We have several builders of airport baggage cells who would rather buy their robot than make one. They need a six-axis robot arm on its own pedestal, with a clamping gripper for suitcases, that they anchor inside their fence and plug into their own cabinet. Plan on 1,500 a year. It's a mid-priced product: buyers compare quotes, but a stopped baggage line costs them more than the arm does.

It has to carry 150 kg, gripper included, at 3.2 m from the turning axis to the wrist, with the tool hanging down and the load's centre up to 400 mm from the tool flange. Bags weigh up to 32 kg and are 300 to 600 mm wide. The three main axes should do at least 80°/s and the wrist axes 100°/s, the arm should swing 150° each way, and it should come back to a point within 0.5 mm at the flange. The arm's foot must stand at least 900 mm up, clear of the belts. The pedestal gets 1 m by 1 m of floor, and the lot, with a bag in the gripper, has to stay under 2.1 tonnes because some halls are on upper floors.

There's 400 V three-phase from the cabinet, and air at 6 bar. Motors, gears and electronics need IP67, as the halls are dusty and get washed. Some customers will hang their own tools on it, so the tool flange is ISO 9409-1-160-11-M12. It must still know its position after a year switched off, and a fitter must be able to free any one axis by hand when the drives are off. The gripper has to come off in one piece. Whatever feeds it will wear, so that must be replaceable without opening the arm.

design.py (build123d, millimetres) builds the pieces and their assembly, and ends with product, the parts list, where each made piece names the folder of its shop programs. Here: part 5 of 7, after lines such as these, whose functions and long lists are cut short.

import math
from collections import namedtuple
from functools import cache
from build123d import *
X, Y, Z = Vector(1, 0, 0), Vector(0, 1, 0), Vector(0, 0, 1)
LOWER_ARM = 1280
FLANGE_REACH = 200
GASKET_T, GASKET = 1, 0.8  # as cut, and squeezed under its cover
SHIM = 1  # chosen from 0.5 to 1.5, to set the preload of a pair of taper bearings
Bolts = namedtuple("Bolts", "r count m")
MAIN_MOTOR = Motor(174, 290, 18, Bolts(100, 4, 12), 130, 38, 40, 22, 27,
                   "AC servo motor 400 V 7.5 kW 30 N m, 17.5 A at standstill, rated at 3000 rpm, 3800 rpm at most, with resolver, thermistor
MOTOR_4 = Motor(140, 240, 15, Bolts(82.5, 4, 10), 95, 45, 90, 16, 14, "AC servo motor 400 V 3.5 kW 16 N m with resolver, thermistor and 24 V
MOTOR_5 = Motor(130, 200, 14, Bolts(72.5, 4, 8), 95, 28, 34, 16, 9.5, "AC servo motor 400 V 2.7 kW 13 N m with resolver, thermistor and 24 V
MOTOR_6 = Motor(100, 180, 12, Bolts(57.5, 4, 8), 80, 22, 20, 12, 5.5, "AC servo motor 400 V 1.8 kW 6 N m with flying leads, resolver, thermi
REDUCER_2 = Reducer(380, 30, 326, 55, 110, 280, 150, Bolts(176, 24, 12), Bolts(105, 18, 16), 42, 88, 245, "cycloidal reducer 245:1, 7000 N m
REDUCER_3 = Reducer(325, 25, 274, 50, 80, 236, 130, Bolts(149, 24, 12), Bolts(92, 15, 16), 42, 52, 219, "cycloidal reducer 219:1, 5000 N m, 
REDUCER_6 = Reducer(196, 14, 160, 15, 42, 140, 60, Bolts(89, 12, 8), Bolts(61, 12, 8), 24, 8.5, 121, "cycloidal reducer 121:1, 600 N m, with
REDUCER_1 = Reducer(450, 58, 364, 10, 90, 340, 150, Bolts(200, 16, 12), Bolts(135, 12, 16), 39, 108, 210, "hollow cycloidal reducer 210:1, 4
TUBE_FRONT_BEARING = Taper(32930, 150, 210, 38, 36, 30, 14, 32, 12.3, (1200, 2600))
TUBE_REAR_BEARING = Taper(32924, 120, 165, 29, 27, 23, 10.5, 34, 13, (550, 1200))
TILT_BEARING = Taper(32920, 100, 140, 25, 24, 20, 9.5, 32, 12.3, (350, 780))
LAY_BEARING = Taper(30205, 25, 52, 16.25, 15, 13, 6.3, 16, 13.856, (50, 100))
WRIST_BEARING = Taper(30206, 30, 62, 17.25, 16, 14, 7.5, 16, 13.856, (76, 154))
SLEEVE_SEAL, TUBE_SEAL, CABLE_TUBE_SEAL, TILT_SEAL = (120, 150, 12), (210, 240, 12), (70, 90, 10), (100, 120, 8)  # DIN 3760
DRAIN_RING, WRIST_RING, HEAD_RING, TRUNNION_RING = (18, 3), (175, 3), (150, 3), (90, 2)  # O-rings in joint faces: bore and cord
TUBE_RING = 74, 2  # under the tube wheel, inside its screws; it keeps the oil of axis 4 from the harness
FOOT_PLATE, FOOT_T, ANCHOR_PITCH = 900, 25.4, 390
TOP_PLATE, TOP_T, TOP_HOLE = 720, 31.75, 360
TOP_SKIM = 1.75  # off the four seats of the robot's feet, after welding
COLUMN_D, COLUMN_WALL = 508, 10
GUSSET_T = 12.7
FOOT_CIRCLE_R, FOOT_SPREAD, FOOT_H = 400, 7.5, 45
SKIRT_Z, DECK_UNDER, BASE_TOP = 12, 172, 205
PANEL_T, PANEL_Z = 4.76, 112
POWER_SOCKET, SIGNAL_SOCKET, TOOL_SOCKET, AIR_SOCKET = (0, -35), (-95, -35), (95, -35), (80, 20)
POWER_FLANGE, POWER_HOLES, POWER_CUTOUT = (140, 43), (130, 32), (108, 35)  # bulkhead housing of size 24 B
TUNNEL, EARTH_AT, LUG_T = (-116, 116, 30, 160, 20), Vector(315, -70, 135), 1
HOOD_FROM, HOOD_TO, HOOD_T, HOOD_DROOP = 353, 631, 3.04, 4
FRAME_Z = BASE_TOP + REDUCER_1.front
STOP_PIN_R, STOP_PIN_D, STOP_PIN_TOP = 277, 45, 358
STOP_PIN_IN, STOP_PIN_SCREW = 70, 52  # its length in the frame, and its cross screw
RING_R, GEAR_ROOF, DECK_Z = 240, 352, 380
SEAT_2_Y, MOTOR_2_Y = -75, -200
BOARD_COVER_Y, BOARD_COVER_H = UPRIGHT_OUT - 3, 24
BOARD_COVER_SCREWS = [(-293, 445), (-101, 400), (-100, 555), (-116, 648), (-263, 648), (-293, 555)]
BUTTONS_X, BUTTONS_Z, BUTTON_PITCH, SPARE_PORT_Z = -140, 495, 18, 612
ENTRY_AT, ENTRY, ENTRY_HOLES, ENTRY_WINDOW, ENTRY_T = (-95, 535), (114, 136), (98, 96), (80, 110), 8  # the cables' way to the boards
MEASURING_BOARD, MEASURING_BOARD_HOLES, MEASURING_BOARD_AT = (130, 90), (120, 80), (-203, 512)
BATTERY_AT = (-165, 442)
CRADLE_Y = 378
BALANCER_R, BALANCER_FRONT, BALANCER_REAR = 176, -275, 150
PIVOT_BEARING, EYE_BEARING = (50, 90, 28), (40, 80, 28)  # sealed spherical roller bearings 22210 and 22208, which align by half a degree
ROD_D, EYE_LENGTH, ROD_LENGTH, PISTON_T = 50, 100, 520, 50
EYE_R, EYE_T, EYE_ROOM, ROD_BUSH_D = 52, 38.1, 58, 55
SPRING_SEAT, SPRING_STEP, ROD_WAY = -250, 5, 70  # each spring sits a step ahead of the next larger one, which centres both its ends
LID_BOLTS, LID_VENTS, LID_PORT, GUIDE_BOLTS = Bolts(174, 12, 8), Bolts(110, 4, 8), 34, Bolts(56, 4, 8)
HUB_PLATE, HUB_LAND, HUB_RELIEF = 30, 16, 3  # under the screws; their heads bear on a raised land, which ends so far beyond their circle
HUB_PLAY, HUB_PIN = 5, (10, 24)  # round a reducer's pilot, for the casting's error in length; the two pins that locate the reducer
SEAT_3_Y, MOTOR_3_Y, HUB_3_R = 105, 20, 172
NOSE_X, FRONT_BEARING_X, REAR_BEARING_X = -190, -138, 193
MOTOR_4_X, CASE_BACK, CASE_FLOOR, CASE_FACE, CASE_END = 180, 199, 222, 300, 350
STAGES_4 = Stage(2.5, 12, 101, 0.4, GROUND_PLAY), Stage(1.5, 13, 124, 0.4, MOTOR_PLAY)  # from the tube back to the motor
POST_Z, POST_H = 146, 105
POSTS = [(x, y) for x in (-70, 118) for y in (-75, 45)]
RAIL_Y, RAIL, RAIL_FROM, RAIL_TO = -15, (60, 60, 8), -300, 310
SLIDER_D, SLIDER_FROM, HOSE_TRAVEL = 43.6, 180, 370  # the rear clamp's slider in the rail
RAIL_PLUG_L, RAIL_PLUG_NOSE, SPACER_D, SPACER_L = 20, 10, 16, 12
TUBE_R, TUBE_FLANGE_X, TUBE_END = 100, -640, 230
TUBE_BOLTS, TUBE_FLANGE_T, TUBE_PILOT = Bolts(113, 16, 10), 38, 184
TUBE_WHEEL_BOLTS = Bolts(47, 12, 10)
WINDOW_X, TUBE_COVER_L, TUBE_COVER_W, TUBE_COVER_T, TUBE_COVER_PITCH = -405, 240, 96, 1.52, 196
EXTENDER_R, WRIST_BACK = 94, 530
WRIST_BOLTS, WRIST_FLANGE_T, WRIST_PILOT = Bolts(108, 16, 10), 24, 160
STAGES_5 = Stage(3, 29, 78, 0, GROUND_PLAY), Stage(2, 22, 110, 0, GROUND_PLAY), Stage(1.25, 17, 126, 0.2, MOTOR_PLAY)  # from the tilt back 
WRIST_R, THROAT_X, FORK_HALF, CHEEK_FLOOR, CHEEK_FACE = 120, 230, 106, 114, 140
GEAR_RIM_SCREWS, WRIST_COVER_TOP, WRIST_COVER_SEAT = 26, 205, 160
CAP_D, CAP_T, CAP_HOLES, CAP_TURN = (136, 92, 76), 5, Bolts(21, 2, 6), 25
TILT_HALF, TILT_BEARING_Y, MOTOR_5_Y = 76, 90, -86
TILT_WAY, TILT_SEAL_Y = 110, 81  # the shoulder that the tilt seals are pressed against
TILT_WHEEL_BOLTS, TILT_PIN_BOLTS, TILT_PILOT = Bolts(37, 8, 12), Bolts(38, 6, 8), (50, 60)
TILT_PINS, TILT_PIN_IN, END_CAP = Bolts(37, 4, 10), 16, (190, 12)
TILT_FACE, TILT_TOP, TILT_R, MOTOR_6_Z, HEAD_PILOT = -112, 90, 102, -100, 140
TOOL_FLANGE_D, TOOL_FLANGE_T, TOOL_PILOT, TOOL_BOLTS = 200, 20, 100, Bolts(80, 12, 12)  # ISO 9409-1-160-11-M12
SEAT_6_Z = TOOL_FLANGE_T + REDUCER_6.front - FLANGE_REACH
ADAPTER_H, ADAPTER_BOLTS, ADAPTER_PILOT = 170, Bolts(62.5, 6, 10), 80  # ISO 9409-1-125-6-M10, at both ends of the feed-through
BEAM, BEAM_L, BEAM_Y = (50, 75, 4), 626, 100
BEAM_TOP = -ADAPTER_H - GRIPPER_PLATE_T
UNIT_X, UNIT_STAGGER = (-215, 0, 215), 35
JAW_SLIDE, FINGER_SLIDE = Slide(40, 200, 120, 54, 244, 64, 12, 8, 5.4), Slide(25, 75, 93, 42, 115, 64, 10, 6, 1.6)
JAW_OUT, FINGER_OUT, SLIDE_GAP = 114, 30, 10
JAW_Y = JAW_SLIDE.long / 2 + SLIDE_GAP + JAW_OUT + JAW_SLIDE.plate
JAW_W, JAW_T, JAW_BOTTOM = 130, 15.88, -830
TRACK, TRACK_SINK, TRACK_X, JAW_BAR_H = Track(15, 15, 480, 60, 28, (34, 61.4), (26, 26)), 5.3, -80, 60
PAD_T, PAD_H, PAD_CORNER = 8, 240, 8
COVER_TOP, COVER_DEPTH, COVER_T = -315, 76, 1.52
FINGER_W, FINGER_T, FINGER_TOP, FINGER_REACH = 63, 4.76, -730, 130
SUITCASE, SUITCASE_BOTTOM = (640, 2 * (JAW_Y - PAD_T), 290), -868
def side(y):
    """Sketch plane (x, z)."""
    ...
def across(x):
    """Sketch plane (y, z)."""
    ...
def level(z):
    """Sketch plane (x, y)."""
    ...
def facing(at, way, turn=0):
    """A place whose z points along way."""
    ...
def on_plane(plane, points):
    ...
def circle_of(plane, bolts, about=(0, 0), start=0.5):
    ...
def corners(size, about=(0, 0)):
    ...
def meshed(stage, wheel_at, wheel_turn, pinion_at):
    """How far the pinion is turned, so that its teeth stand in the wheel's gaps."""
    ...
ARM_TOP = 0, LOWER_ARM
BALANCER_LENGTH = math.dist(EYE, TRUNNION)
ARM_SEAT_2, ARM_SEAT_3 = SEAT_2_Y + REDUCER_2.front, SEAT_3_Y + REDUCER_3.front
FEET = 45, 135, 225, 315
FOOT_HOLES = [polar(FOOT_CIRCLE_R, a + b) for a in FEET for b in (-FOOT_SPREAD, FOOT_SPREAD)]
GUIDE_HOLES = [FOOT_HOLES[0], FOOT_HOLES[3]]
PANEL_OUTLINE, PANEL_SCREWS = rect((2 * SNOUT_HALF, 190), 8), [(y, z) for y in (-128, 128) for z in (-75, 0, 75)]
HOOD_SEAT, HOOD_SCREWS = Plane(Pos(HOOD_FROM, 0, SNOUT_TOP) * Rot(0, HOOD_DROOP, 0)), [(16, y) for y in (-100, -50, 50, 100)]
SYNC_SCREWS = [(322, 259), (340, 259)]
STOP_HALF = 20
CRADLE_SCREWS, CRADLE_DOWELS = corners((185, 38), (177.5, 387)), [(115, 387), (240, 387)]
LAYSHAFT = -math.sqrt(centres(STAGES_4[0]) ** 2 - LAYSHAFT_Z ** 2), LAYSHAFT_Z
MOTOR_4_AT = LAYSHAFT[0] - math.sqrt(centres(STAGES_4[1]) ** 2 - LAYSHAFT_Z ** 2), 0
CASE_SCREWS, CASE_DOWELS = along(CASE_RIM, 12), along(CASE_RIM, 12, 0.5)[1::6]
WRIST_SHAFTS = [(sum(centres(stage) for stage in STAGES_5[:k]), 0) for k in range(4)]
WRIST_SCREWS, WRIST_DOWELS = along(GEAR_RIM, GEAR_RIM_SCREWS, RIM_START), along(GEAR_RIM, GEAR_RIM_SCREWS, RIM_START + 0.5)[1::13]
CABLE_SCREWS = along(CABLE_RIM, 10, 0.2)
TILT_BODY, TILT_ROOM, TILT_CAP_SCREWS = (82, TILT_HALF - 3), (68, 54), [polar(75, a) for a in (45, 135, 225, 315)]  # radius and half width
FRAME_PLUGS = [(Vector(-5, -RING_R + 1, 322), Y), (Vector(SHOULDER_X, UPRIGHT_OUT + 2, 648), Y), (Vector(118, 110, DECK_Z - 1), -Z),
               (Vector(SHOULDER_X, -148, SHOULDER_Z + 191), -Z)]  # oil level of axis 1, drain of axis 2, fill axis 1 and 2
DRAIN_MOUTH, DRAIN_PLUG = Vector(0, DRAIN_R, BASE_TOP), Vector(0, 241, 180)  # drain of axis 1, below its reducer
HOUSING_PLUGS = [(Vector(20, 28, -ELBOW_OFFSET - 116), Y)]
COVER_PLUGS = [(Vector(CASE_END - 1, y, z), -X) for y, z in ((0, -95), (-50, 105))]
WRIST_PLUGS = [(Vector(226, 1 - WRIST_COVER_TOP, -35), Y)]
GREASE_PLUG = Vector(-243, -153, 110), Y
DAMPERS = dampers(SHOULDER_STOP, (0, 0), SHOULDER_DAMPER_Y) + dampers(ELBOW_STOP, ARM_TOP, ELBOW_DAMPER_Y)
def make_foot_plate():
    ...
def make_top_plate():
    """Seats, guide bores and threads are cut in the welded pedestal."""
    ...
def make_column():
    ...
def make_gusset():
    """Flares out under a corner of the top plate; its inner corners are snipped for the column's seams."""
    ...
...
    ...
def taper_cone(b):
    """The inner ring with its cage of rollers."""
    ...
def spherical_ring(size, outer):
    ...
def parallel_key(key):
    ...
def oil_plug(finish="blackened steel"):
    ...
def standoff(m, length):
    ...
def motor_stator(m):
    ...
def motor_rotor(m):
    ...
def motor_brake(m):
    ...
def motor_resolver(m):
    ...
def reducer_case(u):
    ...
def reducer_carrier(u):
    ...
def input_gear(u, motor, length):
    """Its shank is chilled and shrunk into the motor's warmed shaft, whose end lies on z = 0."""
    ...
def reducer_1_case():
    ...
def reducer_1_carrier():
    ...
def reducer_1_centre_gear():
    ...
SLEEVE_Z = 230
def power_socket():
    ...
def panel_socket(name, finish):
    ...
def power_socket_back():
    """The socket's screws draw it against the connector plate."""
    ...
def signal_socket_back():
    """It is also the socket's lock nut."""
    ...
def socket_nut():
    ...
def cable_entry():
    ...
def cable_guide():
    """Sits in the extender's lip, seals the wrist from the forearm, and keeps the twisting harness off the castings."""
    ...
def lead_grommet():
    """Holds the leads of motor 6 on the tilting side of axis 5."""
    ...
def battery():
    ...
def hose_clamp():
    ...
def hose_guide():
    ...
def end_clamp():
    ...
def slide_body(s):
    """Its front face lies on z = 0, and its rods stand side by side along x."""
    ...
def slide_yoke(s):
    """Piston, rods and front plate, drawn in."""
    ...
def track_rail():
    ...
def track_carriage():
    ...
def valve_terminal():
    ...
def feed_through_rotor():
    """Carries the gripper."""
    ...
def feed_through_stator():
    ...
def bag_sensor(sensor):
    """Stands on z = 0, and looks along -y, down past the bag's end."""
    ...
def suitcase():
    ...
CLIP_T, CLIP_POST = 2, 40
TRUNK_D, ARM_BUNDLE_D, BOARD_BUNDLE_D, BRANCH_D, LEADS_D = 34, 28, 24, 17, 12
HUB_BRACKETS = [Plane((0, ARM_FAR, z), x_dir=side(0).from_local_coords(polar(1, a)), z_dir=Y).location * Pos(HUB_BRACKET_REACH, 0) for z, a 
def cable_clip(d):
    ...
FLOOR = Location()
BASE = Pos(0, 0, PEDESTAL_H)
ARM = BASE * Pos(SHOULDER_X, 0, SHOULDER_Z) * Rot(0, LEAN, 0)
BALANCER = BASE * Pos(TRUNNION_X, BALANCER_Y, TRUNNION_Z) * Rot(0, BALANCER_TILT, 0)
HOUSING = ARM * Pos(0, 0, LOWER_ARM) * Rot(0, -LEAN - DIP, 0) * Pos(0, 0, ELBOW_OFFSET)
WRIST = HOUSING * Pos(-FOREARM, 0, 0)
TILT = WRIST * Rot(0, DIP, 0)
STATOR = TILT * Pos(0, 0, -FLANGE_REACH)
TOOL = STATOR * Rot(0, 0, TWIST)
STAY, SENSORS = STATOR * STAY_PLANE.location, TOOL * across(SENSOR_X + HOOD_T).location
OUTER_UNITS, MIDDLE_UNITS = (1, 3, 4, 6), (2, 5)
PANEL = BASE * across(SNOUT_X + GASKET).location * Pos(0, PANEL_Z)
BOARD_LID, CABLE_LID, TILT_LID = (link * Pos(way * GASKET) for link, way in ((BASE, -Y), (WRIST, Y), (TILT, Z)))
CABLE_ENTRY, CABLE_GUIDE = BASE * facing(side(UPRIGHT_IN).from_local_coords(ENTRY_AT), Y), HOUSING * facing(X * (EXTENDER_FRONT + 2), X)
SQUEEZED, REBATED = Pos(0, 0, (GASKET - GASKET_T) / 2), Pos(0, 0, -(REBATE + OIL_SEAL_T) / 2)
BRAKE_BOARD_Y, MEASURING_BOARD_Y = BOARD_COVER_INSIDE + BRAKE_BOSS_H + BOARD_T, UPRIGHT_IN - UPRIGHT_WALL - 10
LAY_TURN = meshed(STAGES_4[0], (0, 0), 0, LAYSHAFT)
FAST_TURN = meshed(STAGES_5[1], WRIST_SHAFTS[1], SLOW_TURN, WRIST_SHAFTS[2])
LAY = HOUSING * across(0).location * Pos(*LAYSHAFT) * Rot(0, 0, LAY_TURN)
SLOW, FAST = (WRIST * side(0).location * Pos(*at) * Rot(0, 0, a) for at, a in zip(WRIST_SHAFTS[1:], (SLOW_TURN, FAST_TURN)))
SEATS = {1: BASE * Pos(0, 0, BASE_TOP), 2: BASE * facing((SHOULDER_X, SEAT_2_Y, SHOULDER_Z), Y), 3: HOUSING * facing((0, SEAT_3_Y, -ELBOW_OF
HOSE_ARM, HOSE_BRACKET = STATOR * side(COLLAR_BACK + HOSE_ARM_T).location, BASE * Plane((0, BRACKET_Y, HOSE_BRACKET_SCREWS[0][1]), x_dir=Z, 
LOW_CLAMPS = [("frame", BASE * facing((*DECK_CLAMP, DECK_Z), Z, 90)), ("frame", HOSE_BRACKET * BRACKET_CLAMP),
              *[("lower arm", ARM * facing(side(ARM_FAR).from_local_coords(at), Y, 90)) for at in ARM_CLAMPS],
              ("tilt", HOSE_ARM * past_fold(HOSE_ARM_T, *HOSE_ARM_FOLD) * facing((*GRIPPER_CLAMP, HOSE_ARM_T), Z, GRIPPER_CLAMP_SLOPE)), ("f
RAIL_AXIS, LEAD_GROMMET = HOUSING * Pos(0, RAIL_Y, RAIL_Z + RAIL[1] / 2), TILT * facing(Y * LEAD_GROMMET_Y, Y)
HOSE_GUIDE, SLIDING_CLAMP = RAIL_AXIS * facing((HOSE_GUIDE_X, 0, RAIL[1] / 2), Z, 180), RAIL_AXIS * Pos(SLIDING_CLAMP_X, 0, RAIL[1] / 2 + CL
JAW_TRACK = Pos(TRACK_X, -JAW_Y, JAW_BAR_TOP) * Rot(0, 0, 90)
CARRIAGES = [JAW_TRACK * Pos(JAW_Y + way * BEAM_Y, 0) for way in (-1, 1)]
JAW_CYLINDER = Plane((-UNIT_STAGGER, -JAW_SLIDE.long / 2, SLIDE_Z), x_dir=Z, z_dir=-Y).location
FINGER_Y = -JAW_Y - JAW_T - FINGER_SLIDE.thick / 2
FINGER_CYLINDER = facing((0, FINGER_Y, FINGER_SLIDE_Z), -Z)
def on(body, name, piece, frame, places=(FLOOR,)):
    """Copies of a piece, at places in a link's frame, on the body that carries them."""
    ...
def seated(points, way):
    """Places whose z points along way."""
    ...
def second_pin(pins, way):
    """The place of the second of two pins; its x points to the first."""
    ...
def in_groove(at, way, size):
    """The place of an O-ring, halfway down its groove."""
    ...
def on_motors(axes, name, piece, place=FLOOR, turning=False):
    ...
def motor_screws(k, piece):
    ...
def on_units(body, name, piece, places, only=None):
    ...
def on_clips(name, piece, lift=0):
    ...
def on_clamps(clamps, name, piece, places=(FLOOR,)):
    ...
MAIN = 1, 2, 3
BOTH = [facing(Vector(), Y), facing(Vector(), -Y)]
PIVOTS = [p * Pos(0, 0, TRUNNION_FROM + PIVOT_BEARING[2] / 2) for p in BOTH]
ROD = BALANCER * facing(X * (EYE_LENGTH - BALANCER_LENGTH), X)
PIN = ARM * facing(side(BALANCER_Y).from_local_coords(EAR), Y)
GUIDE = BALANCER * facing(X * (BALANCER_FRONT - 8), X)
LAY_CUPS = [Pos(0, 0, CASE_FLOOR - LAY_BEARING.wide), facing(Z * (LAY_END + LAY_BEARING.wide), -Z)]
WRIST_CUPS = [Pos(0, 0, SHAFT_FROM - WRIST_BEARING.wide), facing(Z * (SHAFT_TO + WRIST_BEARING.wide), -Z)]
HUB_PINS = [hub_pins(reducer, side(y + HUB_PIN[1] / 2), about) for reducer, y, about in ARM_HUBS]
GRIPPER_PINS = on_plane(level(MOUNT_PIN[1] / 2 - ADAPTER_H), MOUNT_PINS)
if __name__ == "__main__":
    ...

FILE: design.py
    MEASURING_POSTS = corners(MEASURING_BOARD_HOLES, MEASURING_BOARD_AT)
    CAPS = WRIST * side(CAP_T - WRIST_COVER_TOP).location
    assembly = Compound(children=[
        *on("base", "Foot plate", make_foot_plate(), FLOOR),  # Foot plate
        *on("base", "Column", make_column(), Pos(0, 0, FOOT_T)),  # Column
        *on("base", "Gusset", make_gusset(), FLOOR, [Rot(0, 0, a) * Pos(COLUMN_D / 2, 0, FOOT_T) * side(GUSSET_T / 2).location for a in FEET]),  # Gusset
        *on("base", "Rib", make_rib(), FLOOR, [Rot(0, 0, a) * Pos(COLUMN_D / 2, 0, FOOT_T) * side(GUSSET_T / 2).location for a in (0, 90, 180, 270)]),  # Rib
        *on("base", "Top plate", make_top_plate(), BASE * Pos(0, 0, TOP_SKIM - TOP_T)),  # Top plate
        *on("base", "Guide sleeve", make_guide_sleeve(), BASE, seated(on_plane(level(-7), GUIDE_HOLES), Z)),  # Guide sleeve
        *on("base", "Base", make_base(), BASE),  # Base
        *on("base", "Foot washer", ring(25, 44, 4, "ISO7089 M24", "blackened steel"), BASE, seated(on_plane(level(FOOT_H), FOOT_HOLES), Z)),  # Foot washer
        *on("base", "Foot bolt", hex_bolt(80), BASE, seated(on_plane(level(FOOT_H + 4), FOOT_HOLES), Z)),  # Foot bolt
        *on("base", "Earth screw", screw(6, 12, "zinc steel"), BASE * facing(EARTH_AT + X * LUG_T, X)),  # Earth screw
        *on("base", "Connector gasket", make_connector_gasket(), PANEL * Pos(0, 0, -GASKET) * SQUEEZED),  # Connector gasket
        *on("base", "Connector plate", make_connector_plate(), PANEL),  # Connector plate
        *on("base", "Connector plate screw", screw(6, 16), PANEL, seated(on_plane(level(PANEL_T), PANEL_SCREWS), Z)),  # Connector plate screw
        *on("base", "Power socket", power_socket(), PANEL * Pos(*POWER_SOCKET, PANEL_T)),  # Power socket
        *on("base", "Power socket screw", screw(4, 16), PANEL, seated(on_plane(level(PANEL_T + 4), corners(POWER_HOLES, POWER_SOCKET)), Z)),  # Power socket screw
        *on("base", "Signal socket", panel_socket("M23 panel socket with flange seal, 12 poles, 160 V 7 A", "nickel"), PANEL, seated(on_plane(level(PANEL_T), [SIGNAL_SOCKET, TOOL_SOCKET]), Z)),  # Signal socket
        *on("base", "Air inlet", panel_socket("bulkhead air coupling, 10 bar", "nickel"), PANEL * Pos(*AIR_SOCKET, PANEL_T)),  # Air inlet
        *on("base", "Socket nut", socket_nut(), PANEL * facing((*AIR_SOCKET, 0), -Z)),  # Socket nut
        *on("base", "Power socket back", power_socket_back(), PANEL * Pos(*POWER_SOCKET)),  # Power socket back
        *on("base", "Signal socket back", signal_socket_back(), PANEL, seated(on_plane(level(0), [SIGNAL_SOCKET, TOOL_SOCKET]), -Z)),  # Signal socket back
        *on("base", "Connector hood", make_connector_hood(), BASE * HOOD_SEAT.location * Rot(0, 0, -90)),  # Connector hood
        *on("base", "Hood screw", screw(8, 16), BASE * HOOD_SEAT.location, seated(on_plane(level(HOOD_T), HOOD_SCREWS), Z)),  # Hood screw
        *on("base", "Sync plate", make_sync_plate(), BASE * side(-STOP_HALF).location),  # Sync plate
        *on("base", "Sync plate screw", screw(5, 12), BASE, seated(on_plane(side(-STOP_HALF - HOOD_T), SYNC_SCREWS), -Y)),  # Sync plate screw
        *on("base", "Drain plug", oil_plug(), BASE * facing(DRAIN_PLUG, Y)),  # Drain plug
        *on("base", "Drain O-ring", o_ring(*DRAIN_RING), BASE * in_groove(DRAIN_MOUTH, -Z, DRAIN_RING)),  # Drain O-ring
        *on("base", "Reducer 1 carrier", reducer_1_carrier(), SEATS[1]),  # Reducer 1 carrier
        *on("base", "Base screw", screw(16, 60), BASE, seated(circle_of(level(DECK_UNDER), REDUCER_1.out_bolts), -Z)),  # Base screw
        *on("base", "Cable sleeve", make_cable_sleeve(), BASE * Pos(0, 0, SLEEVE_Z)),  # Cable sleeve
        *on("frame", "Reducer 1 case", reducer_1_case(), SEATS[1]),  # Reducer 1 case
        *on("frame", "Reducer 1 O-ring", spigot_ring(REDUCER_1.body), BASE * Pos(0, 0, FRAME_Z + 5)),  # Reducer 1 O-ring
        *on("centre gear", "Reducer 1 centre gear", reducer_1_centre_gear(), SEATS[1]),  # Reducer 1 centre gear
        *on_motors([1], "Reducer 1 input gear", input_gear(REDUCER_1, MAIN_MOTOR, 36), Pos(0, 0, MAIN_MOTOR.out), True),  # Reducer 1 input gear
        *on("frame", "Reducer 1 screw", screw(12, 80), BASE, seated(circle_of(level(FRAME_Z - REDUCER_1.thick), REDUCER_1.bolts), -Z)),  # Reducer 1 screw
        *on("frame", "Frame", make_frame(), BASE),  # Frame
        *on("frame", "Sleeve seal", lip_seal(SLEEVE_SEAL), BASE * facing(Z * (GEAR_ROOF - 2 + SLEEVE_SEAL[2]), -Z)),  # Sleeve seal
        *on("frame", "Stop pin", make_stop_pin(), BASE * Pos(-STOP_PIN_R, 0, STOP_PIN_TOP)),  # Stop pin
        *on("frame", "Stop pin screw", screw(10, 30), BASE * facing((-STOP_PIN_R - 34, 0, STOP_PIN_TOP + STOP_PIN_SCREW), -X)),  # Stop pin screw
        *on("frame", "Frame oil plug", oil_plug(), BASE, [facing(at, -way) for at, way in FRAME_PLUGS]),  # Frame oil plug
        *on_motors(MAIN, "Main motor stator", motor_stator(MAIN_MOTOR)),  # Main motor stator
        *on_motors(MAIN, "Main motor rotor", motor_rotor(MAIN_MOTOR), turning=True),  # Main motor rotor
        *on_motors(MAIN, "Main motor brake", motor_brake(MAIN_MOTOR)),  # Main motor brake
        *on_motors(MAIN, "Main motor resolver", motor_resolver(MAIN_MOTOR)),  # Main motor resolver
        *on_motors(MAIN, "Main motor O-ring", spigot_ring(MAIN_MOTOR.spigot), Pos(0, 0, 4)),  # Main motor O-ring
        *motor_screws(1, screw(12, 35)),  # Motor 1 screw
        *motor_screws(2, screw(12, 35)),  # Motor 2 screw
        *motor_screws(3, screw(12, 35)),  # Motor 3 screw
        *on("frame", "Cable entry", cable_entry(), CABLE_ENTRY),  # Cable entry
        *on("frame", "Cable entry screw", screw(5, 16), CABLE_ENTRY, seated(on_plane(level(ENTRY_T), corners(ENTRY_HOLES)), Z)),  # Cable entry screw
        *on("frame", "Board gasket", make_board_gasket(), BASE * side(BOARD_COVER_Y).location * SQUEEZED),  # Board gasket
        *on("frame", "Button membrane", make_button_membrane(), BOARD_LID * side(BOARD_COVER_INSIDE + GASKET_T).location),  # Button membrane
        *on("frame", "Board cover", make_board_cover(), BOARD_LID),  # Board cover
        *on("frame", "Board cover screw", screw(6, 25, PAINT), BOARD_LID, seated(on_plane(side(BOARD_COVER_Y - 16), BOARD_COVER_SCREWS), -Y)),  # Board cover screw
        *on("frame", "Board cover plug", oil_plug(), BOARD_LID * facing(SPARE_PORT, -Y)),  # Board cover plug
        *on("frame", "Brake board", make_brake_board(), BOARD_LID * side(BRAKE_BOARD_Y).location * Pos(BUTTONS_X, BUTTONS_Z)),  # Brake board
        *on("frame", "Brake board screw", pan_screw(3, 8), BOARD_LID, seated(on_plane(side(BRAKE_BOARD_Y), BRAKE_BOSSES), Y)),  # Brake board screw
        *on("frame", "Measuring board", make_measuring_board(), BASE * side(MEASURING_BOARD_Y).location * Pos(*MEASURING_BOARD_AT)),  # Measuring board
        *on("frame", "Measuring board standoff", standoff(3, 10), BASE, seated(on_plane(side(MEASURING_BOARD_Y + 10), MEASURING_POSTS), -Y)),  # Measuring board standoff
        *on("frame", "Measuring board screw", pan_screw(3, 6), BASE, seated(on_plane(side(MEASURING_BOARD_Y - BOARD_T), MEASURING_POSTS), -Y)),  # Measuring board screw
        *on("frame", "Battery", battery(), BASE * side(MEASURING_BOARD_Y + 10).location * Pos(*BATTERY_AT)),  # Battery
        *on("frame", "Battery screw", screw(4, 10), BASE, seated(on_plane(side(MEASURING_BOARD_Y + 7), corners((70, 0), BATTERY_AT)[:2]), -Y)),  # Battery screw
        *on("frame", "Reducer 2 case", reducer_case(REDUCER_2), SEATS[2]),  # Reducer 2 case
        *on("frame", "Reducer 2 O-ring", spigot_ring(REDUCER_2.body), SEATS[2] * Pos(0, 0, -7)),  # Reducer 2 O-ring
        *on("frame", "Reducer 2 screw", screw(12, 50), SEATS[2], seated(circle_of(level(REDUCER_2.thick), REDUCER_2.bolts), Z)),  # Reducer 2 screw
        *on_motors([2], "Reducer 2 input gear", input_gear(REDUCER_2, MAIN_MOTOR, 165), Pos(0, 0, MAIN_MOTOR.out), True),  # Reducer 2 input gear
        *on("lower arm", "Reducer 2 carrier", reducer_carrier(REDUCER_2), ARM * facing(Y * SEAT_2_Y, Y)),  # Reducer 2 carrier
        *on("frame", "Cradle arm", make_cradle_arm(), BASE),  # Cradle arm
        *on("frame", "Cradle dowel", dowel(16, 40), BASE, seated(on_plane(side(CRADLE_Y - 22), CRADLE_DOWELS[:1]), Y)),  # Cradle dowel
        *on("frame", "Cradle diamond pin", diamond_pin(16, 40, 22), BASE * second_pin(on_plane(side(CRADLE_Y - 22), CRADLE_DOWELS), Y)),  # Cradle diamond pin
        *on("frame", "Cradle screw", screw(20, 60, PAINT), BASE, seated(on_plane(side(CRADLE_Y + CRADLE_SEAT), CRADLE_SCREWS), Y)),  # Cradle screw
        *on("frame", "Pivot bearing outer ring", spherical_ring(PIVOT_BEARING, True), BALANCER, PIVOTS),  # Pivot bearing outer ring
        *on("balancer", "Pivot bearing inner ring", spherical_ring(PIVOT_BEARING, False), BALANCER, PIVOTS),  # Pivot bearing inner ring
        *on("balancer", "Balancer housing", make_balancer_housing(), BALANCER),  # Balancer housing
        *on("balancer", "Balancer lid", make_balancer_lid(), BALANCER * facing(X * BALANCER_REAR, X)),  # Balancer lid
        *on("balancer", "Balancer lid screw", screw(8, 25, PAINT), BALANCER, seated(circle_of(across(BALANCER_REAR + 12), LID_BOLTS), X)),  # Balancer lid screw
        *on("balancer", "Balancer plug", oil_plug(PAINT), BALANCER * facing(X * (BALANCER_REAR + LID_PORT), X)),  # Balancer plug
        *on("balancer", "Grease plug", oil_plug(), BALANCER * facing(GREASE_PLUG[0], -GREASE_PLUG[1])),  # Grease plug
        *on("balancer", "Rod guide", make_rod_guide(), GUIDE),  # Rod guide
        *on("balancer", "Rod guide screw", screw(8, 25), GUIDE, seated(circle_of(level(-12), GUIDE_BOLTS), -Z)),  # Rod guide screw
        *on("balancer", "Rod bush", rod_bush(), GUIDE, [Pos(0, 0, -12), facing(Z * 120, -Z)]),  # Rod bush
        *on("balancer", "Outer spring", make_outer_spring(), BALANCER * facing(X * SPRING_SEAT, X)),  # Outer spring
        *on("balancer", "Middle spring", make_middle_spring(), BALANCER * facing(X * (SPRING_SEAT - SPRING_STEP), X)),  # Middle spring
        *on("balancer", "Inner spring", make_inner_spring(), BALANCER * facing(X * (SPRING_SEAT - 2 * SPRING_STEP), X)),  # Inner spring
        *on("piston", "Piston rod", make_piston_rod(), ROD),  # Piston rod
        *on("piston", "Piston", make_piston(), ROD * Pos(0, 0, ROD_LENGTH)),  # Piston
        *on("piston", "Piston bolt", hex_bolt(90), ROD * Pos(0, 0, ROD_LENGTH + PISTON_T)),  # Piston bolt
        *on("piston", "Eye stud", stud(24, 80), ROD * Pos(0, 0, 44)),  # Eye stud
        *on("piston", "Rod eye", make_rod_eye(), BALANCER * side(EYE_T / 2).location * Pos(-BALANCER_LENGTH, 0)),  # Rod eye
        *on("piston", "Eye bearing outer ring", spherical_ring(EYE_BEARING, True), PIN),  # Eye bearing outer ring
        *on("lower arm", "Eye bearing inner ring", spherical_ring(EYE_BEARING, False), PIN),  # Eye bearing inner ring
        *on("lower arm", "Eye spacer", ring(*EYE_SPACER, "bearing spacer ring {} x {} x {:g}".format(*EYE_SPACER), "ground steel", "steel C45"), PIN, [facing(way * EYE_BEARING[2] / 2, way) for way in (Z, -Z)]),  # Eye spacer
        *on("lower arm", "Eye pin", make_eye_pin(), PIN),  # Eye pin
        *on("lower arm", "Eye pin screw", screw(6, 20), PIN, seated(circle_of(level(EAR_HALF + 8), Bolts(30, 2, 6)), Z)),  # Eye pin screw
        *on("lower arm", "Lower arm", make_lower_arm(), ARM),  # Lower arm
        *on("lower arm", "Hub dowel", dowel(*HUB_PIN), ARM, [facing(pins[0], -Y) for pins in HUB_PINS]),  # Hub dowel
        *on("lower arm", "Hub diamond pin", diamond_pin(*HUB_PIN, HUB_PIN[1] / 2), ARM, [second_pin(pins, -Y) for pins in HUB_PINS]),  # Hub diamond pin
        *on("lower arm", "Shoulder screw", screw(16, 60), ARM, seated(circle_of(side(ARM_SEAT_2 + HUB_PLATE), REDUCER_2.out_bolts), Y)),  # Shoulder screw
        *on("lower arm", "Elbow screw", screw(16, 60), ARM, seated(circle_of(side(ARM_SEAT_3 + HUB_PLATE), REDUCER_3.out_bolts, ARM_TOP), Y)),  # Elbow screw
        *on("lower arm", "Damper", damper(), ARM, [facing(*d) for d in DAMPERS]),  # Damper
        *on("lower arm", "Reducer 3 carrier", reducer_carrier(REDUCER_3), ARM * facing((0, SEAT_3_Y, LOWER_ARM), Y)),  # Reducer 3 carrier
        *on("arm housing", "Reducer 3 case", reducer_case(REDUCER_3), SEATS[3]),  # Reducer 3 case
        *on("arm housing", "Reducer 3 O-ring", spigot_ring(REDUCER_3.body), SEATS[3] * Pos(0, 0, -7)),  # Reducer 3 O-ring
        *on("arm housing", "Reducer 3 screw", screw(12, 45), SEATS[3], seated(circle_of(level(REDUCER_3.thick), REDUCER_3.bolts), Z)),  # Reducer 3 screw
        *on_motors([3], "Reducer 3 input gear", input_gear(REDUCER_3, MAIN_MOTOR, 100), Pos(0, 0, MAIN_MOTOR.out), True),  # Reducer 3 input gear
        *on("arm housing", "Arm housing", make_arm_housing(), HOUSING),  # Arm housing
        *on("arm housing", "Housing oil plug", oil_plug(), HOUSING, [facing(at, -way) for at, way in HOUSING_PLUGS + COVER_PLUGS]),  # Housing oil plug
        *on("arm housing", "Gear gasket", make_gear_gasket(), HOUSING * across(CASE_FACE).location * REBATED),  # Gear gasket
        *on("arm housing", "Gear cover", make_gear_cover(), HOUSING),  # Gear cover
        *on("arm housing", "Gear cover dowel", dowel(8, 20), HOUSING, seated(on_plane(across(CASE_FACE - 12), CASE_DOWELS[:1]), X)),  # Gear cover dowel
        *on("arm housing", "Diamond pin", diamond_pin(8, 20, 12), HOUSING * second_pin(on_plane(across(CASE_FACE - 12), CASE_DOWELS), X)),  # Diamond pin
        *on("arm housing", "Gear cover screw", screw(8, 30, PAINT), HOUSING, seated(on_plane(across(CASE_FACE + 16), CASE_SCREWS), X)),  # Gear cover screw
        *on("arm housing", "Cable tube seal", lip_seal(CABLE_TUBE_SEAL), HOUSING * facing(X * (CASE_END - 2), -X)),  # Cable tube seal
        *on("arm housing", "Tube seal", lip_seal(TUBE_SEAL, "AS"), HOUSING * facing(X * NOSE_X, X)),  # Tube seal
        *on("arm housing", "Front bearing outer ring", taper_cup(TUBE_FRONT_BEARING), HOUSING * facing(X * FRONT_BEARING_X, -X)),  # Front bearing outer ring
        *on("forearm", "Front bearing inner ring", taper_cone(TUBE_FRONT_BEARING), HOUSING * facing(X * FRONT_BEARING_X, -X)),  # Front bearing inner ring
        *on("arm housing", "Rear bearing outer ring", taper_cup(TUBE_REAR_BEARING), HOUSING * facing(X * REAR_BEARING_X, X)),  # Rear bearing outer ring
        *on("forearm", "Rear bearing inner ring", taper_cone(TUBE_REAR_BEARING), HOUSING * facing(X * REAR_BEARING_X, X)),  # Rear bearing inner ring
        *on("arm housing", "Layshaft bearing outer ring", taper_cup(LAY_BEARING), LAY, LAY_CUPS),  # Layshaft bearing outer ring
        *on("layshaft", "Layshaft bearing inner ring", taper_cone(LAY_BEARING), LAY, LAY_CUPS),  # Layshaft bearing inner ring
        *on("arm housing", "Layshaft shim", shim(42, LAY_BEARING.od), LAY * LAY_CUPS[1] * Pos(0, 0, -SHIM)),  # Layshaft shim

        *on("layshaft", "Lay pinion", make_lay_pinion(), LAY),  # Lay pinion
        *on("layshaft", "Lay key", parallel_key(LAY_KEY), LAY),  # Lay key
        *on("layshaft", "Lay wheel", make_lay_wheel(), LAY),  # Lay wheel
        *on("layshaft", "Lay washer", ring(*LAY_WASHER, "shaft end washer {} x {} x {}".format(*LAY_WASHER), "blackened steel", "steel C45"), LAY * Pos(0, 0, LAY_WASHER_X)),  # Lay washer
        *on("layshaft", "Lay screw", screw(10, 20), LAY * Pos(0, 0, LAY_WASHER_X + LAY_WASHER[2])),  # Lay screw
        *on_motors([4], "Motor 4 stator", motor_stator(MOTOR_4)),  # Motor 4 stator
        *on_motors([4], "Motor 4 rotor", motor_rotor(MOTOR_4), turning=True),  # Motor 4 rotor
        *on_motors([4], "Motor 4 brake", motor_brake(MOTOR_4)),  # Motor 4 brake
        *on_motors([4], "Motor 4 resolver", motor_resolver(MOTOR_4)),  # Motor 4 resolver
        *on_motors([4], "Motor 4 O-ring", spigot_ring(MOTOR_4.spigot), Pos(0, 0, 4)),  # Motor 4 O-ring
        *motor_screws(4, screw(10, 30)),  # Motor 4 screw
        *on_motors([4], "Motor 4 pinion", make_motor_4_pinion(), facing(Z * MOTOR_4.out, Z, meshed(STAGES_4[1], LAYSHAFT, LAY_TURN, MOTOR_4_AT) - 180), True),  # Motor 4 pinion
        *on("forearm", "Tube shaft", make_tube_shaft(), HOUSING),  # Tube shaft
        *on("forearm", "Tube shim", shim(TUBE_REAR_BEARING.bore, 150), HOUSING * across(CASE_FLOOR).location),  # Tube shim
        *on("forearm", "Tube O-ring", o_ring(*TUBE_RING), HOUSING * in_groove(X * TUBE_END, -X, TUBE_RING)),  # Tube O-ring
        *on("forearm", "Tube wheel", make_tube_wheel(), HOUSING * across(0).location),  # Tube wheel
        *on("forearm", "Tube wheel screw", screw(10, 40), HOUSING, seated(circle_of(across(TUBE_WHEEL_WEB), TUBE_WHEEL_BOLTS), X)),  # Tube wheel screw
        *on("forearm", "Cable tube", make_cable_tube(), HOUSING * across(0).location),  # Cable tube
        *on("forearm", "Tube cover", make_tube_cover(), HOUSING * facing(X * WINDOW_X, -Y)),  # Tube cover
        *on("forearm", "Tube cover screw", screw(6, 12), HOUSING, seated([at - Y * TUBE_COVER_T for at in TUBE_COVER_SCREWS], -Y)),  # Tube cover screw
        *on("forearm", "Extender", make_extender(), HOUSING),  # Extender
        *on("forearm", "Cable guide", cable_guide(), CABLE_GUIDE),  # Cable guide
        *on("forearm", "Flange dowel", diamond_pin(8, 20, 12), HOUSING, [second_pin(on_plane(across(x - 12), [(0, 0), (0, bolts.r)]), X) for x, bolts in ((TUBE_FLANGE_X, TUBE_BOLTS), (EXTENDER_FRONT, WRIST_BOLTS))]),  # Flange dowel
        *on("forearm", "Extender screw", screw(10, 60, PAINT), HOUSING, seated(circle_of(across(TUBE_FLANGE_X + TUBE_FLANGE_T), TUBE_BOLTS), X)),  # Extender screw
        *on("forearm", "Wrist screw", screw(10, 45, PAINT), HOUSING, seated(circle_of(across(EXTENDER_FRONT + WRIST_FLANGE_T), WRIST_BOLTS), X)),  # Wrist screw
        *on("forearm", "Wrist housing", make_wrist_housing(), WRIST),  # Wrist housing
        *on("forearm", "Wrist O-ring", o_ring(*WRIST_RING), WRIST * in_groove(X * WRIST_BACK, -X, WRIST_RING)),  # Wrist O-ring
        *on("forearm", "Wrist gasket", make_wrist_gasket(), WRIST * side(-CHEEK_FACE).location * REBATED),  # Wrist gasket
        *on("forearm", "Wrist cover", make_wrist_cover(), WRIST),  # Wrist cover
        *on("forearm", "Wrist cover dowel", dowel(8, 20), WRIST, seated(on_plane(side(12 - CHEEK_FACE), WRIST_DOWELS[:1]), -Y)),  # Wrist cover dowel
        *on("forearm", "Diamond pin", diamond_pin(8, 20, 12), WRIST * second_pin(on_plane(side(12 - CHEEK_FACE), WRIST_DOWELS), -Y)),  # Diamond pin
        *on("forearm", "Wrist cover screw", screw(8, 35), WRIST, seated(on_plane(side(-WRIST_COVER_SEAT), WRIST_SCREWS), -Y)),  # Wrist cover screw
        *on("forearm", "Wrist oil plug", oil_plug(PAINT), WRIST, [facing(at, -way) for at, way in WRIST_PLUGS]),  # Wrist oil plug
        *on("forearm", "Large cap", make_large_cap(), CAPS),  # Large cap
        *on("forearm", "Middle cap", make_middle_cap(), CAPS * Pos(*WRIST_SHAFTS[1]) * Rot(0, 0, CAP_TURN)),  # Middle cap
        *on("forearm", "Small cap", make_small_cap(), CAPS * Pos(*WRIST_SHAFTS[2]) * Rot(0, 0, CAP_TURN)),  # Small cap
        *on("forearm", "Cable gasket", make_cable_gasket(), CABLE_LID * side(CHEEK_FACE).location * SQUEEZED),  # Cable gasket
        *on("forearm", "Cable cover", make_cable_cover(), CABLE_LID),  # Cable cover
        *on("forearm", "Cable cover screw", screw(6, 25), CABLE_LID, seated(on_plane(side(CHEEK_FACE + 14), CABLE_SCREWS), Y)),  # Cable cover screw
        *on("forearm", "Wrist bearing outer ring", taper_cup(WRIST_BEARING), FLOOR, [shaft * cup for shaft in (SLOW, FAST) for cup in WRIST_CUPS]),  # Wrist bearing outer ring
        *on("slow shaft", "Wrist bearing inner ring", taper_cone(WRIST_BEARING), SLOW, WRIST_CUPS),  # Wrist bearing inner ring
        *on("fast shaft", "Wrist bearing inner ring", taper_cone(WRIST_BEARING), FAST, WRIST_CUPS),  # Wrist bearing inner ring
        *on("forearm", "Wrist shim", shim(50, WRIST_BEARING.od), FLOOR, [shaft * WRIST_CUPS[1] * Pos(0, 0, -SHIM) for shaft in (SLOW, FAST)]),  # Wrist shim
        *on("slow shaft", "Slow pinion", make_slow_pinion(), SLOW),  # Slow pinion
        *on("slow shaft", "Slow key", parallel_key(SLOW_KEY), SLOW),  # Slow key
        *on("slow shaft", "Slow wheel", make_slow_wheel(), SLOW),  # Slow wheel
        *on("fast shaft", "Fast pinion", make_fast_pinion(), FAST),  # Fast pinion
        *on("fast shaft", "Fast key", parallel_key(FAST_KEY), FAST),  # Fast key
        *on("fast shaft", "Fast wheel", make_fast_wheel(), FAST),  # Fast wheel
        *on_motors([5], "Motor 5 stator", motor_stator(MOTOR_5)),  # Motor 5 stator
        *on_motors([5], "Motor 5 rotor", motor_rotor(MOTOR_5), turning=True),  # Motor 5 rotor
        *on_motors([5], "Motor 5 brake", motor_brake(MOTOR_5)),  # Motor 5 brake
        *on_motors([5], "Motor 5 resolver", motor_resolver(MOTOR_5)),  # Motor 5 resolver
        *on_motors([5], "Motor 5 O-ring", spigot_ring(MOTOR_5.spigot), Pos(0, 0, 4)),  # Motor 5 O-ring
        *motor_screws(5, screw(8, 30)),  # Motor 5 screw
        *on_motors([5], "Motor 5 pinion", make_motor_5_pinion(), facing(Z * MOTOR_5.out, Z, meshed(STAGES_5[2], WRIST_SHAFTS[2], FAST_TURN, WRIST_SHAFTS[3]) - 180), True),  # Motor 5 pinion
        *on("forearm", "Tilt seal", lip_seal(TILT_SEAL, "AS"), WRIST, [p * Pos(0, 0, TILT_SEAL_Y) for p in BOTH]),  # Tilt seal
        *on("forearm", "Tilt bearing outer ring", taper_cup(TILT_BEARING), WRIST, [p * Pos(0, 0, TILT_BEARING_Y) for p in BOTH]),  # Tilt bearing outer ring
        *on("tilt", "Tilt bearing inner ring", taper_cone(TILT_BEARING), WRIST, [p * Pos(0, 0, TILT_BEARING_Y) for p in BOTH]),  # Tilt bearing inner ring
        *on("tilt", "Tilt housing", make_tilt_housing(), TILT),  # Tilt housing
        *on("tilt", "Trunnion O-ring", o_ring(*TRUNNION_RING), TILT, [in_groove(way * TILT_HALF, -way, TRUNNION_RING) for way in (Y, -Y)]),  # Trunnion O-ring
        *on("tilt", "Tilt head O-ring", o_ring(*HEAD_RING), TILT * in_groove(Z * TILT_FACE, Z, HEAD_RING)),  # Tilt head O-ring
        *on("tilt", "Tilt wheel", make_tilt_wheel(), TILT * side(0).location),  # Tilt wheel
        *on("tilt", "Tilt wheel screw", screw(12, 70), TILT, seated(circle_of(side(-TILT_WHEEL_WEB), TILT_WHEEL_BOLTS), -Y)),  # Tilt wheel screw
        *on("tilt", "Tilt wheel pin", spring_pin(), TILT, seated(circle_of(side(TILT_PIN_IN - TILT_HALF), TILT_PINS), Y)),  # Tilt wheel pin
        *on("tilt", "Tilt wheel cap", end_cap(), TILT * BOTH[1] * Pos(0, 0, SECOND_PLANE - 2 - END_CAP[1])),  # Tilt wheel cap
        *on("tilt", "Tilt shim", shim(TILT_BEARING.bore, 120), TILT * BOTH[0] * Pos(0, 0, TILT_BEARING_Y + TILT_BEARING.wide)),  # Tilt shim
        *on("tilt", "Tilt trunnion", make_tilt_trunnion(), TILT * BOTH[0]),  # Tilt trunnion
        *on("tilt", "Tilt trunnion screw", screw(8, 60), TILT, seated(circle_of(side(TILT_BEARING_Y + TILT_BEARING.wide + 8), TILT_PIN_BOLTS), Y)),  # Tilt trunnion screw
        *on("tilt", "Lead grommet", lead_grommet(), LEAD_GROMMET),  # Lead grommet
        *on("tilt", "Tilt gasket", make_tilt_gasket(), TILT * Pos(0, 0, TILT_TOP) * SQUEEZED),  # Tilt gasket
        *on("tilt", "Tilt cap", make_tilt_cap(), TILT_LID * Pos(0, 0, TILT_TOP)),  # Tilt cap
        *on("tilt", "Tilt cap screw", screw(5, 12), TILT_LID, seated(on_plane(level(TILT_TOP + HOOD_T), TILT_CAP_SCREWS), Z)),  # Tilt cap screw
        *on("tilt", "Tilt head", make_tilt_head(), TILT),  # Tilt head
        *on_motors([6], "Motor 6 stator", motor_stator(MOTOR_6)),  # Motor 6 stator
        *on_motors([6], "Motor 6 rotor", motor_rotor(MOTOR_6), turning=True),  # Motor 6 rotor
        *on_motors([6], "Motor 6 brake", motor_brake(MOTOR_6)),  # Motor 6 brake
        *on_motors([6], "Motor 6 resolver", motor_resolver(MOTOR_6)),  # Motor 6 resolver
        *on_motors([6], "Motor 6 O-ring", spigot_ring(MOTOR_6.spigot), Pos(0, 0, 4)),  # Motor 6 O-ring
        *motor_screws(6, screw(8, 25)),  # Motor 6 screw
        *on_motors([6], "Reducer 6 input gear", input_gear(REDUCER_6, MOTOR_6, 45), Pos(0, 0, MOTOR_6.out), True),  # Reducer 6 input gear
        *on("tilt", "Reducer 6 case", reducer_case(REDUCER_6), SEATS[6]),  # Reducer 6 case
        *on("tilt", "Reducer 6 O-ring", spigot_ring(REDUCER_6.body), SEATS[6] * Pos(0, 0, -7)),  # Reducer 6 O-ring
        *on("tilt", "Reducer 6 screw", screw(8, 55), SEATS[6], seated(circle_of(level(REDUCER_6.thick), REDUCER_6.bolts), Z)),  # Reducer 6 screw
        *on("flange", "Reducer 6 carrier", reducer_carrier(REDUCER_6), TOOL * facing(Z * (SEAT_6_Z + FLANGE_REACH), -Z)),  # Reducer 6 carrier
        *on("flange", "Tool flange", make_tool_flange(), TOOL),  # Tool flange
        *on("flange", "Tool flange screw", screw(8, 25), TOOL, seated(circle_of(level(9), REDUCER_6.out_bolts), -Z)),  # Tool flange screw
        *on("flange", "Tool dowel", diamond_pin(12, 24, 14), TOOL * Pos(TOOL_BOLTS.r, 0, -14)),  # Tool dowel
        *on("flange", "Adapter", make_adapter(), TOOL),  # Adapter
        *on("flange", "Gripper screw", screw(12, 30), TOOL, seated(circle_of(level(-DISC_SEAT), GRIPPER_BOLTS), -Z)),  # Gripper screw
        *on("flange", "Feedthrough rotor", feed_through_rotor(), TOOL),  # Feedthrough rotor
        *on("tilt", "Feedthrough stator", feed_through_stator(), STATOR),  # Feedthrough stator
        *on("flange", "Feedthrough screw", screw(10, 100), TOOL, seated(circle_of(level(ROTOR_SEAT), ADAPTER_BOLTS, start=0), -Z)),  # Feedthrough screw
        *on("tilt", "Collar", make_collar(), STATOR * Pos(0, 0, COLLAR_Z)),  # Collar
        *on("tilt", "Collar screw", screw(8, 40), STATOR * facing((-COLLAR_EAR, PINCH_Y, COLLAR_Z + COLLAR_T / 2), -X)),  # Collar screw
        *on("tilt", "Torque stay", make_torque_stay(), STAY),  # Torque stay
        *on("tilt", "Stay spacer", ring(8.4, 16, STAY_SPACER, f"spacer washer 8.4 x 16 x {STAY_SPACER}", "zinc steel", "mild steel S235"), STAY * Pos(*STAY_TOP, -STAY_SPACER)),  # Stay spacer
        *on("tilt", "Stay top screw", screw(8, 20), STAY * Pos(*STAY_TOP, STAY_T)),  # Stay top screw
        *on("tilt", "Stay screw", screw(6, 16), STAY, seated(on_plane(level(STAY_T), STAY_SCREWS), Z)),  # Stay screw
        *on("tilt", "Hose arm", make_hose_arm(), HOSE_ARM),  # Hose arm
        *on("tilt", "Hose arm dowel", dowel(8, 20), STATOR * facing(side(COLLAR_BACK - 12).from_local_coords(HOSE_ARM_PIN), Y)),  # Hose arm dowel
        *on("tilt", "Hose arm screw", screw(10, 25), STATOR * facing(side(COLLAR_FRONT + 12).from_local_coords(HOSE_ARM_SCREW), -Y)),  # Hose arm screw
        *on("flange", "Sensor bracket", make_sensor_bracket(), TOOL * Plane((SENSOR_X + HOOD_T, 0, -ADAPTER_H - 40), x_dir=Z, z_dir=-X).location),  # Sensor bracket
        *on("flange", "Sensor bracket screw", screw(6, 16), TOOL, seated(on_plane(level(HOOD_T - ADAPTER_H), SENSOR_BRACKET_SCREWS), Z)),  # Sensor bracket screw
        *on("flange", "Edge sensor", bag_sensor(EDGE_SENSOR), SENSORS * Pos(*EDGE_SENSOR.at)),  # Edge sensor
        *on("flange", "Height sensor", bag_sensor(HEIGHT_SENSOR), SENSORS * Pos(*HEIGHT_SENSOR.at)),  # Height sensor
        *on("flange", "Sensor screw", screw(5, 12), SENSORS, seated(on_plane(level(-HOOD_T), sensor_screws(EDGE_SENSOR) + sensor_screws(HEIGHT_SENSOR)), -Z)),  # Sensor screw
        *on("flange", "Gripper plate", make_gripper_plate(), TOOL * Pos(0, 0, BEAM_TOP)),  # Gripper plate
        *on("flange", "Spool plate", make_spool_plate(), TOOL * Pos(0, 0, -ADAPTER_H)),  # Spool plate
        *on("flange", "Spool plate screw", screw(10, 30), TOOL, seated(circle_of(level(10.5 - ADAPTER_H), ADAPTER_BOLTS), -Z)),  # Spool plate screw
        *on("flange", "Gripper dowel", dowel(*MOUNT_PIN), TOOL * facing(GRIPPER_PINS[0], -Z)),  # Gripper dowel
        *on("flange", "Gripper diamond pin", diamond_pin(*MOUNT_PIN, MOUNT_PIN[1] / 2), TOOL * second_pin(GRIPPER_PINS, -Z)),  # Gripper diamond pin
        *on("flange", "Gripper plate screw", screw(12, 30), TOOL, seated(on_plane(level(BEAM_TOP), MOUNT_SCREWS), -Z)),  # Gripper plate screw
        *on("flange", "Beam", make_beam(), TOOL, [Pos(0, y, BEAM_TOP - BEAM[1]) for y in (-BEAM_Y, BEAM_Y)]),  # Beam
        *on_units("flange", "Cylinder screw", screw(8, 100), [Pos(-UNIT_STAGGER, y, -ADAPTER_H) for y in (-BEAM_Y, BEAM_Y)]),  # Cylinder screw
        *on("flange", "Valve terminal", valve_terminal(), TOOL, [Rot(0, 0, a) * Pos(0, VALVES_Y, -ADAPTER_H) for a in (0, 180)]),  # Valve terminal
        *on("flange", "Valve screw", screw(6, 30), TOOL, seated([(x, way * VALVES_Y, 20 - ADAPTER_H) for x in VALVE_SCREWS for way in (-1, 1)], Z)),  # Valve screw
        *on_units("flange", "Jaw cylinder", slide_body(JAW_SLIDE), [JAW_CYLINDER]),  # Jaw cylinder
        *on_units("jaw {}", "Jaw cylinder rods", slide_yoke(JAW_SLIDE), [JAW_CYLINDER * Pos(0, 0, JAW_OUT)]),  # Jaw cylinder rods
        *on_units("flange", "Jaw carriage", track_carriage(), CARRIAGES),  # Jaw carriage
        *on_units("flange", "Carriage screw", screw(4, 8), [place * Pos(*p, TRACK.over + BEAM[2]) for place in CARRIAGES for p in corners(TRACK.holes)]),  # Carriage screw
        *on_units("jaw {}", "Jaw rail", track_rail(), [JAW_TRACK]),  # Jaw rail
        *on_units("jaw {}", "Jaw rail screw", screw(4, 20), [JAW_TRACK * Pos(x, 0, TRACK.high - TRACK_SINK) for x in TRACK_HOLES]),  # Jaw rail screw
        *on_units("jaw {}", "Jaw bar", make_jaw_bar(), [JAW_TRACK * side(JAW_T / 2).location]),  # Jaw bar
        *on_units("jaw {}", "Jaw bar screw", screw(8, 35), seated(on_plane(side(-JAW_Y - JAW_T), JAW_BAR_SCREWS), -Y)),  # Jaw bar screw
        *on_units("jaw {}", "Jaw", make_jaw(), [side(-JAW_Y).location]),  # Jaw
        *on_units("jaw {}", "Jaw screw", screw(8, 25), seated(on_plane(side(-JAW_Y - JAW_T), JAW_SCREWS), -Y)),  # Jaw screw
        *on_units("jaw {}", "Jaw pad", make_jaw_pad(), [side(PAD_T - JAW_Y).location]),  # Jaw pad
        *on_units("jaw {}", "Jaw cover", make_jaw_cover(), [side(-JAW_Y - COVER_DEPTH).location], OUTER_UNITS),  # Jaw cover
        *on_units("jaw {}", "Middle jaw cover", make_middle_jaw_cover(), [side(-JAW_Y - COVER_DEPTH).location], MIDDLE_UNITS),  # Middle jaw cover
        *on_units("jaw {}", "Jaw cover screw", screw(4, 10), [facing((way * (JAW_W / 2 + COVER_T), -JAW_Y - JAW_T / 2, z), X * way) for way in (-1, 1) for z in COVER_SCREW_Z[way]]),  # Jaw cover screw
        *on_units("jaw {}", "Lift cylinder", slide_body(FINGER_SLIDE), [FINGER_CYLINDER]),  # Lift cylinder
        *on_units("jaw {}", "Lift cylinder screw", screw(5, 55), seated(on_plane(side(FINGER_Y - FINGER_SLIDE.thick / 2), FINGER_SLIDE_SCREWS), -Y)),  # Lift cylinder screw
        *on_units("finger {}", "Lift cylinder rods", slide_yoke(FINGER_SLIDE), [FINGER_CYLINDER * Pos(0, 0, FINGER_OUT)]),  # Lift cylinder rods
        *on_units("finger {}", "Finger", make_finger(), [Plane((0, -JAW_Y - FINGER_BACK, (FINGER_TOP - FINGER_T + SUITCASE_BOTTOM) / 2), x_dir=Z, z_dir=-Y).location]),  # Finger
        *on_units("finger {}", "Finger screw", screw(6, 12), seated([(x, FINGER_Y, FINGER_TOP - FINGER_T) for x, _ in FINGER_SCREWS], -Z)),  # Finger screw
        *on("bag", "Suitcase", suitcase(), TOOL * Pos(0, 0, SUITCASE_BOTTOM)),  # Suitcase
        *on("frame", "Hose bracket", make_hose_bracket(), HOSE_BRACKET),  # Hose bracket
        *on("frame", "Hose bracket screw", screw(12, 30), BASE, seated(on_plane(side(BRACKET_Y + BRACKET_T), HOSE_BRACKET_SCREWS), Y)),  # Hose bracket screw
        *on("arm housing", "Post stud", stud(10, 40), HOUSING, seated(on_plane(level(POST_Z + 22), POSTS), Z)),  # Post stud
        *on("arm housing", "Hose post", make_hose_post(), HOUSING, seated(on_plane(level(POST_Z), POSTS), Z)),  # Hose post
        *on("arm housing", "Hose plate", make_hose_plate(), HOUSING * Pos(0, 0, POST_Z + POST_H)),  # Hose plate
        *on("arm housing", "Hose plate screw", screw(10, 30), HOUSING, seated(on_plane(level(RAIL_Z), POSTS), Z)),  # Hose plate screw
        *on("arm housing", "Hose rail", make_hose_rail(), HOUSING * Pos(0, RAIL_Y, RAIL_Z)),  # Hose rail
        *on("arm housing", "Hose rail screw", screw(8, 16), HOUSING, seated([(x, RAIL_Y, POST_Z + POST_H) for x in RAIL_SCREWS], -Z)),  # Hose rail screw
        *on_clamps(LOW_CLAMPS, "Hose clamp", hose_clamp()),  # Hose clamp
        *on("arm housing", "Hose guide", hose_guide(), HOSE_GUIDE),  # Hose guide
        *on("arm housing", "Hose guide screw", screw(8, 20), HOSE_GUIDE, seated(on_plane(level(TALL_FOOT), clamp_screws()), Z)),  # Hose guide screw
        *on("arm housing", "Rail plug", make_rail_plug(), RAIL_AXIS, [facing(X * RAIL_FROM, X), facing(X * RAIL_TO, -X)]),  # Rail plug
        *on("arm housing", "Rail plug screw", screw(6, 20), RAIL_AXIS, seated([(x, RAIL[0] / 2, 0) for x in RAIL_PLUG_SCREWS], Y)),  # Rail plug screw
        *on("arm housing", "Hose spring", make_hose_spring(), RAIL_AXIS * facing(X * (RAIL_FROM + RAIL_PLUG_L), X)),  # Hose spring
        *on("hose slider", "Hose slider", make_hose_slider(), RAIL_AXIS * facing(X * SLIDER_FROM, X)),  # Hose slider
        *on("hose slider", "Slider spacer", ring(8.2, SPACER_D, SPACER_L, f"spacer bush 8.2 x {SPACER_D} x {SPACER_L}, bronze", "bronze", "phosphor bronze"), SLIDING_CLAMP, seated(on_plane(level(0), clamp_screws()), -Z)),  # Slider spacer
        *on("hose slider", "Tall hose clamp", end_clamp(), SLIDING_CLAMP),  # Tall hose clamp
        *on("hose slider", "Slider screw", screw(8, 35), SLIDING_CLAMP, seated(on_plane(level(TALL_FOOT), clamp_screws()), Z)),  # Slider screw
        *on_clamps(LOW_CLAMPS, "Hose clamp screw", screw(8, 20), seated(on_plane(level(10), clamp_screws()), Z)),  # Hose clamp screw
        *on("lower arm", "Hub bracket", make_hub_bracket(), ARM, HUB_BRACKETS),  # Hub bracket
        *on("lower arm", "Hub bracket screw", screw(6, 20), ARM, [place * Pos(*p, HUB_BRACKET_T) for place in HUB_BRACKETS for p in HUB_BRACKET_SCREWS]),  # Hub bracket screw
        *on_clips("Clip post", standoff(6, CLIP_POST), -CLIP_POST),  # Clip post
        *on_clips("Trunk clip", cable_clip(TRUNK_D)),  # Trunk clip
        *on_clips("Arm clip", cable_clip(ARM_BUNDLE_D)),  # Arm clip
        *on_clips("Branch clip", cable_clip(BRANCH_D)),  # Branch clip
        *on_clips("Lead clip", cable_clip(LEADS_D)),  # Lead clip
        *on_clips("Clip screw", screw(6, 12), CLIP_T),  # Clip screw
    ])
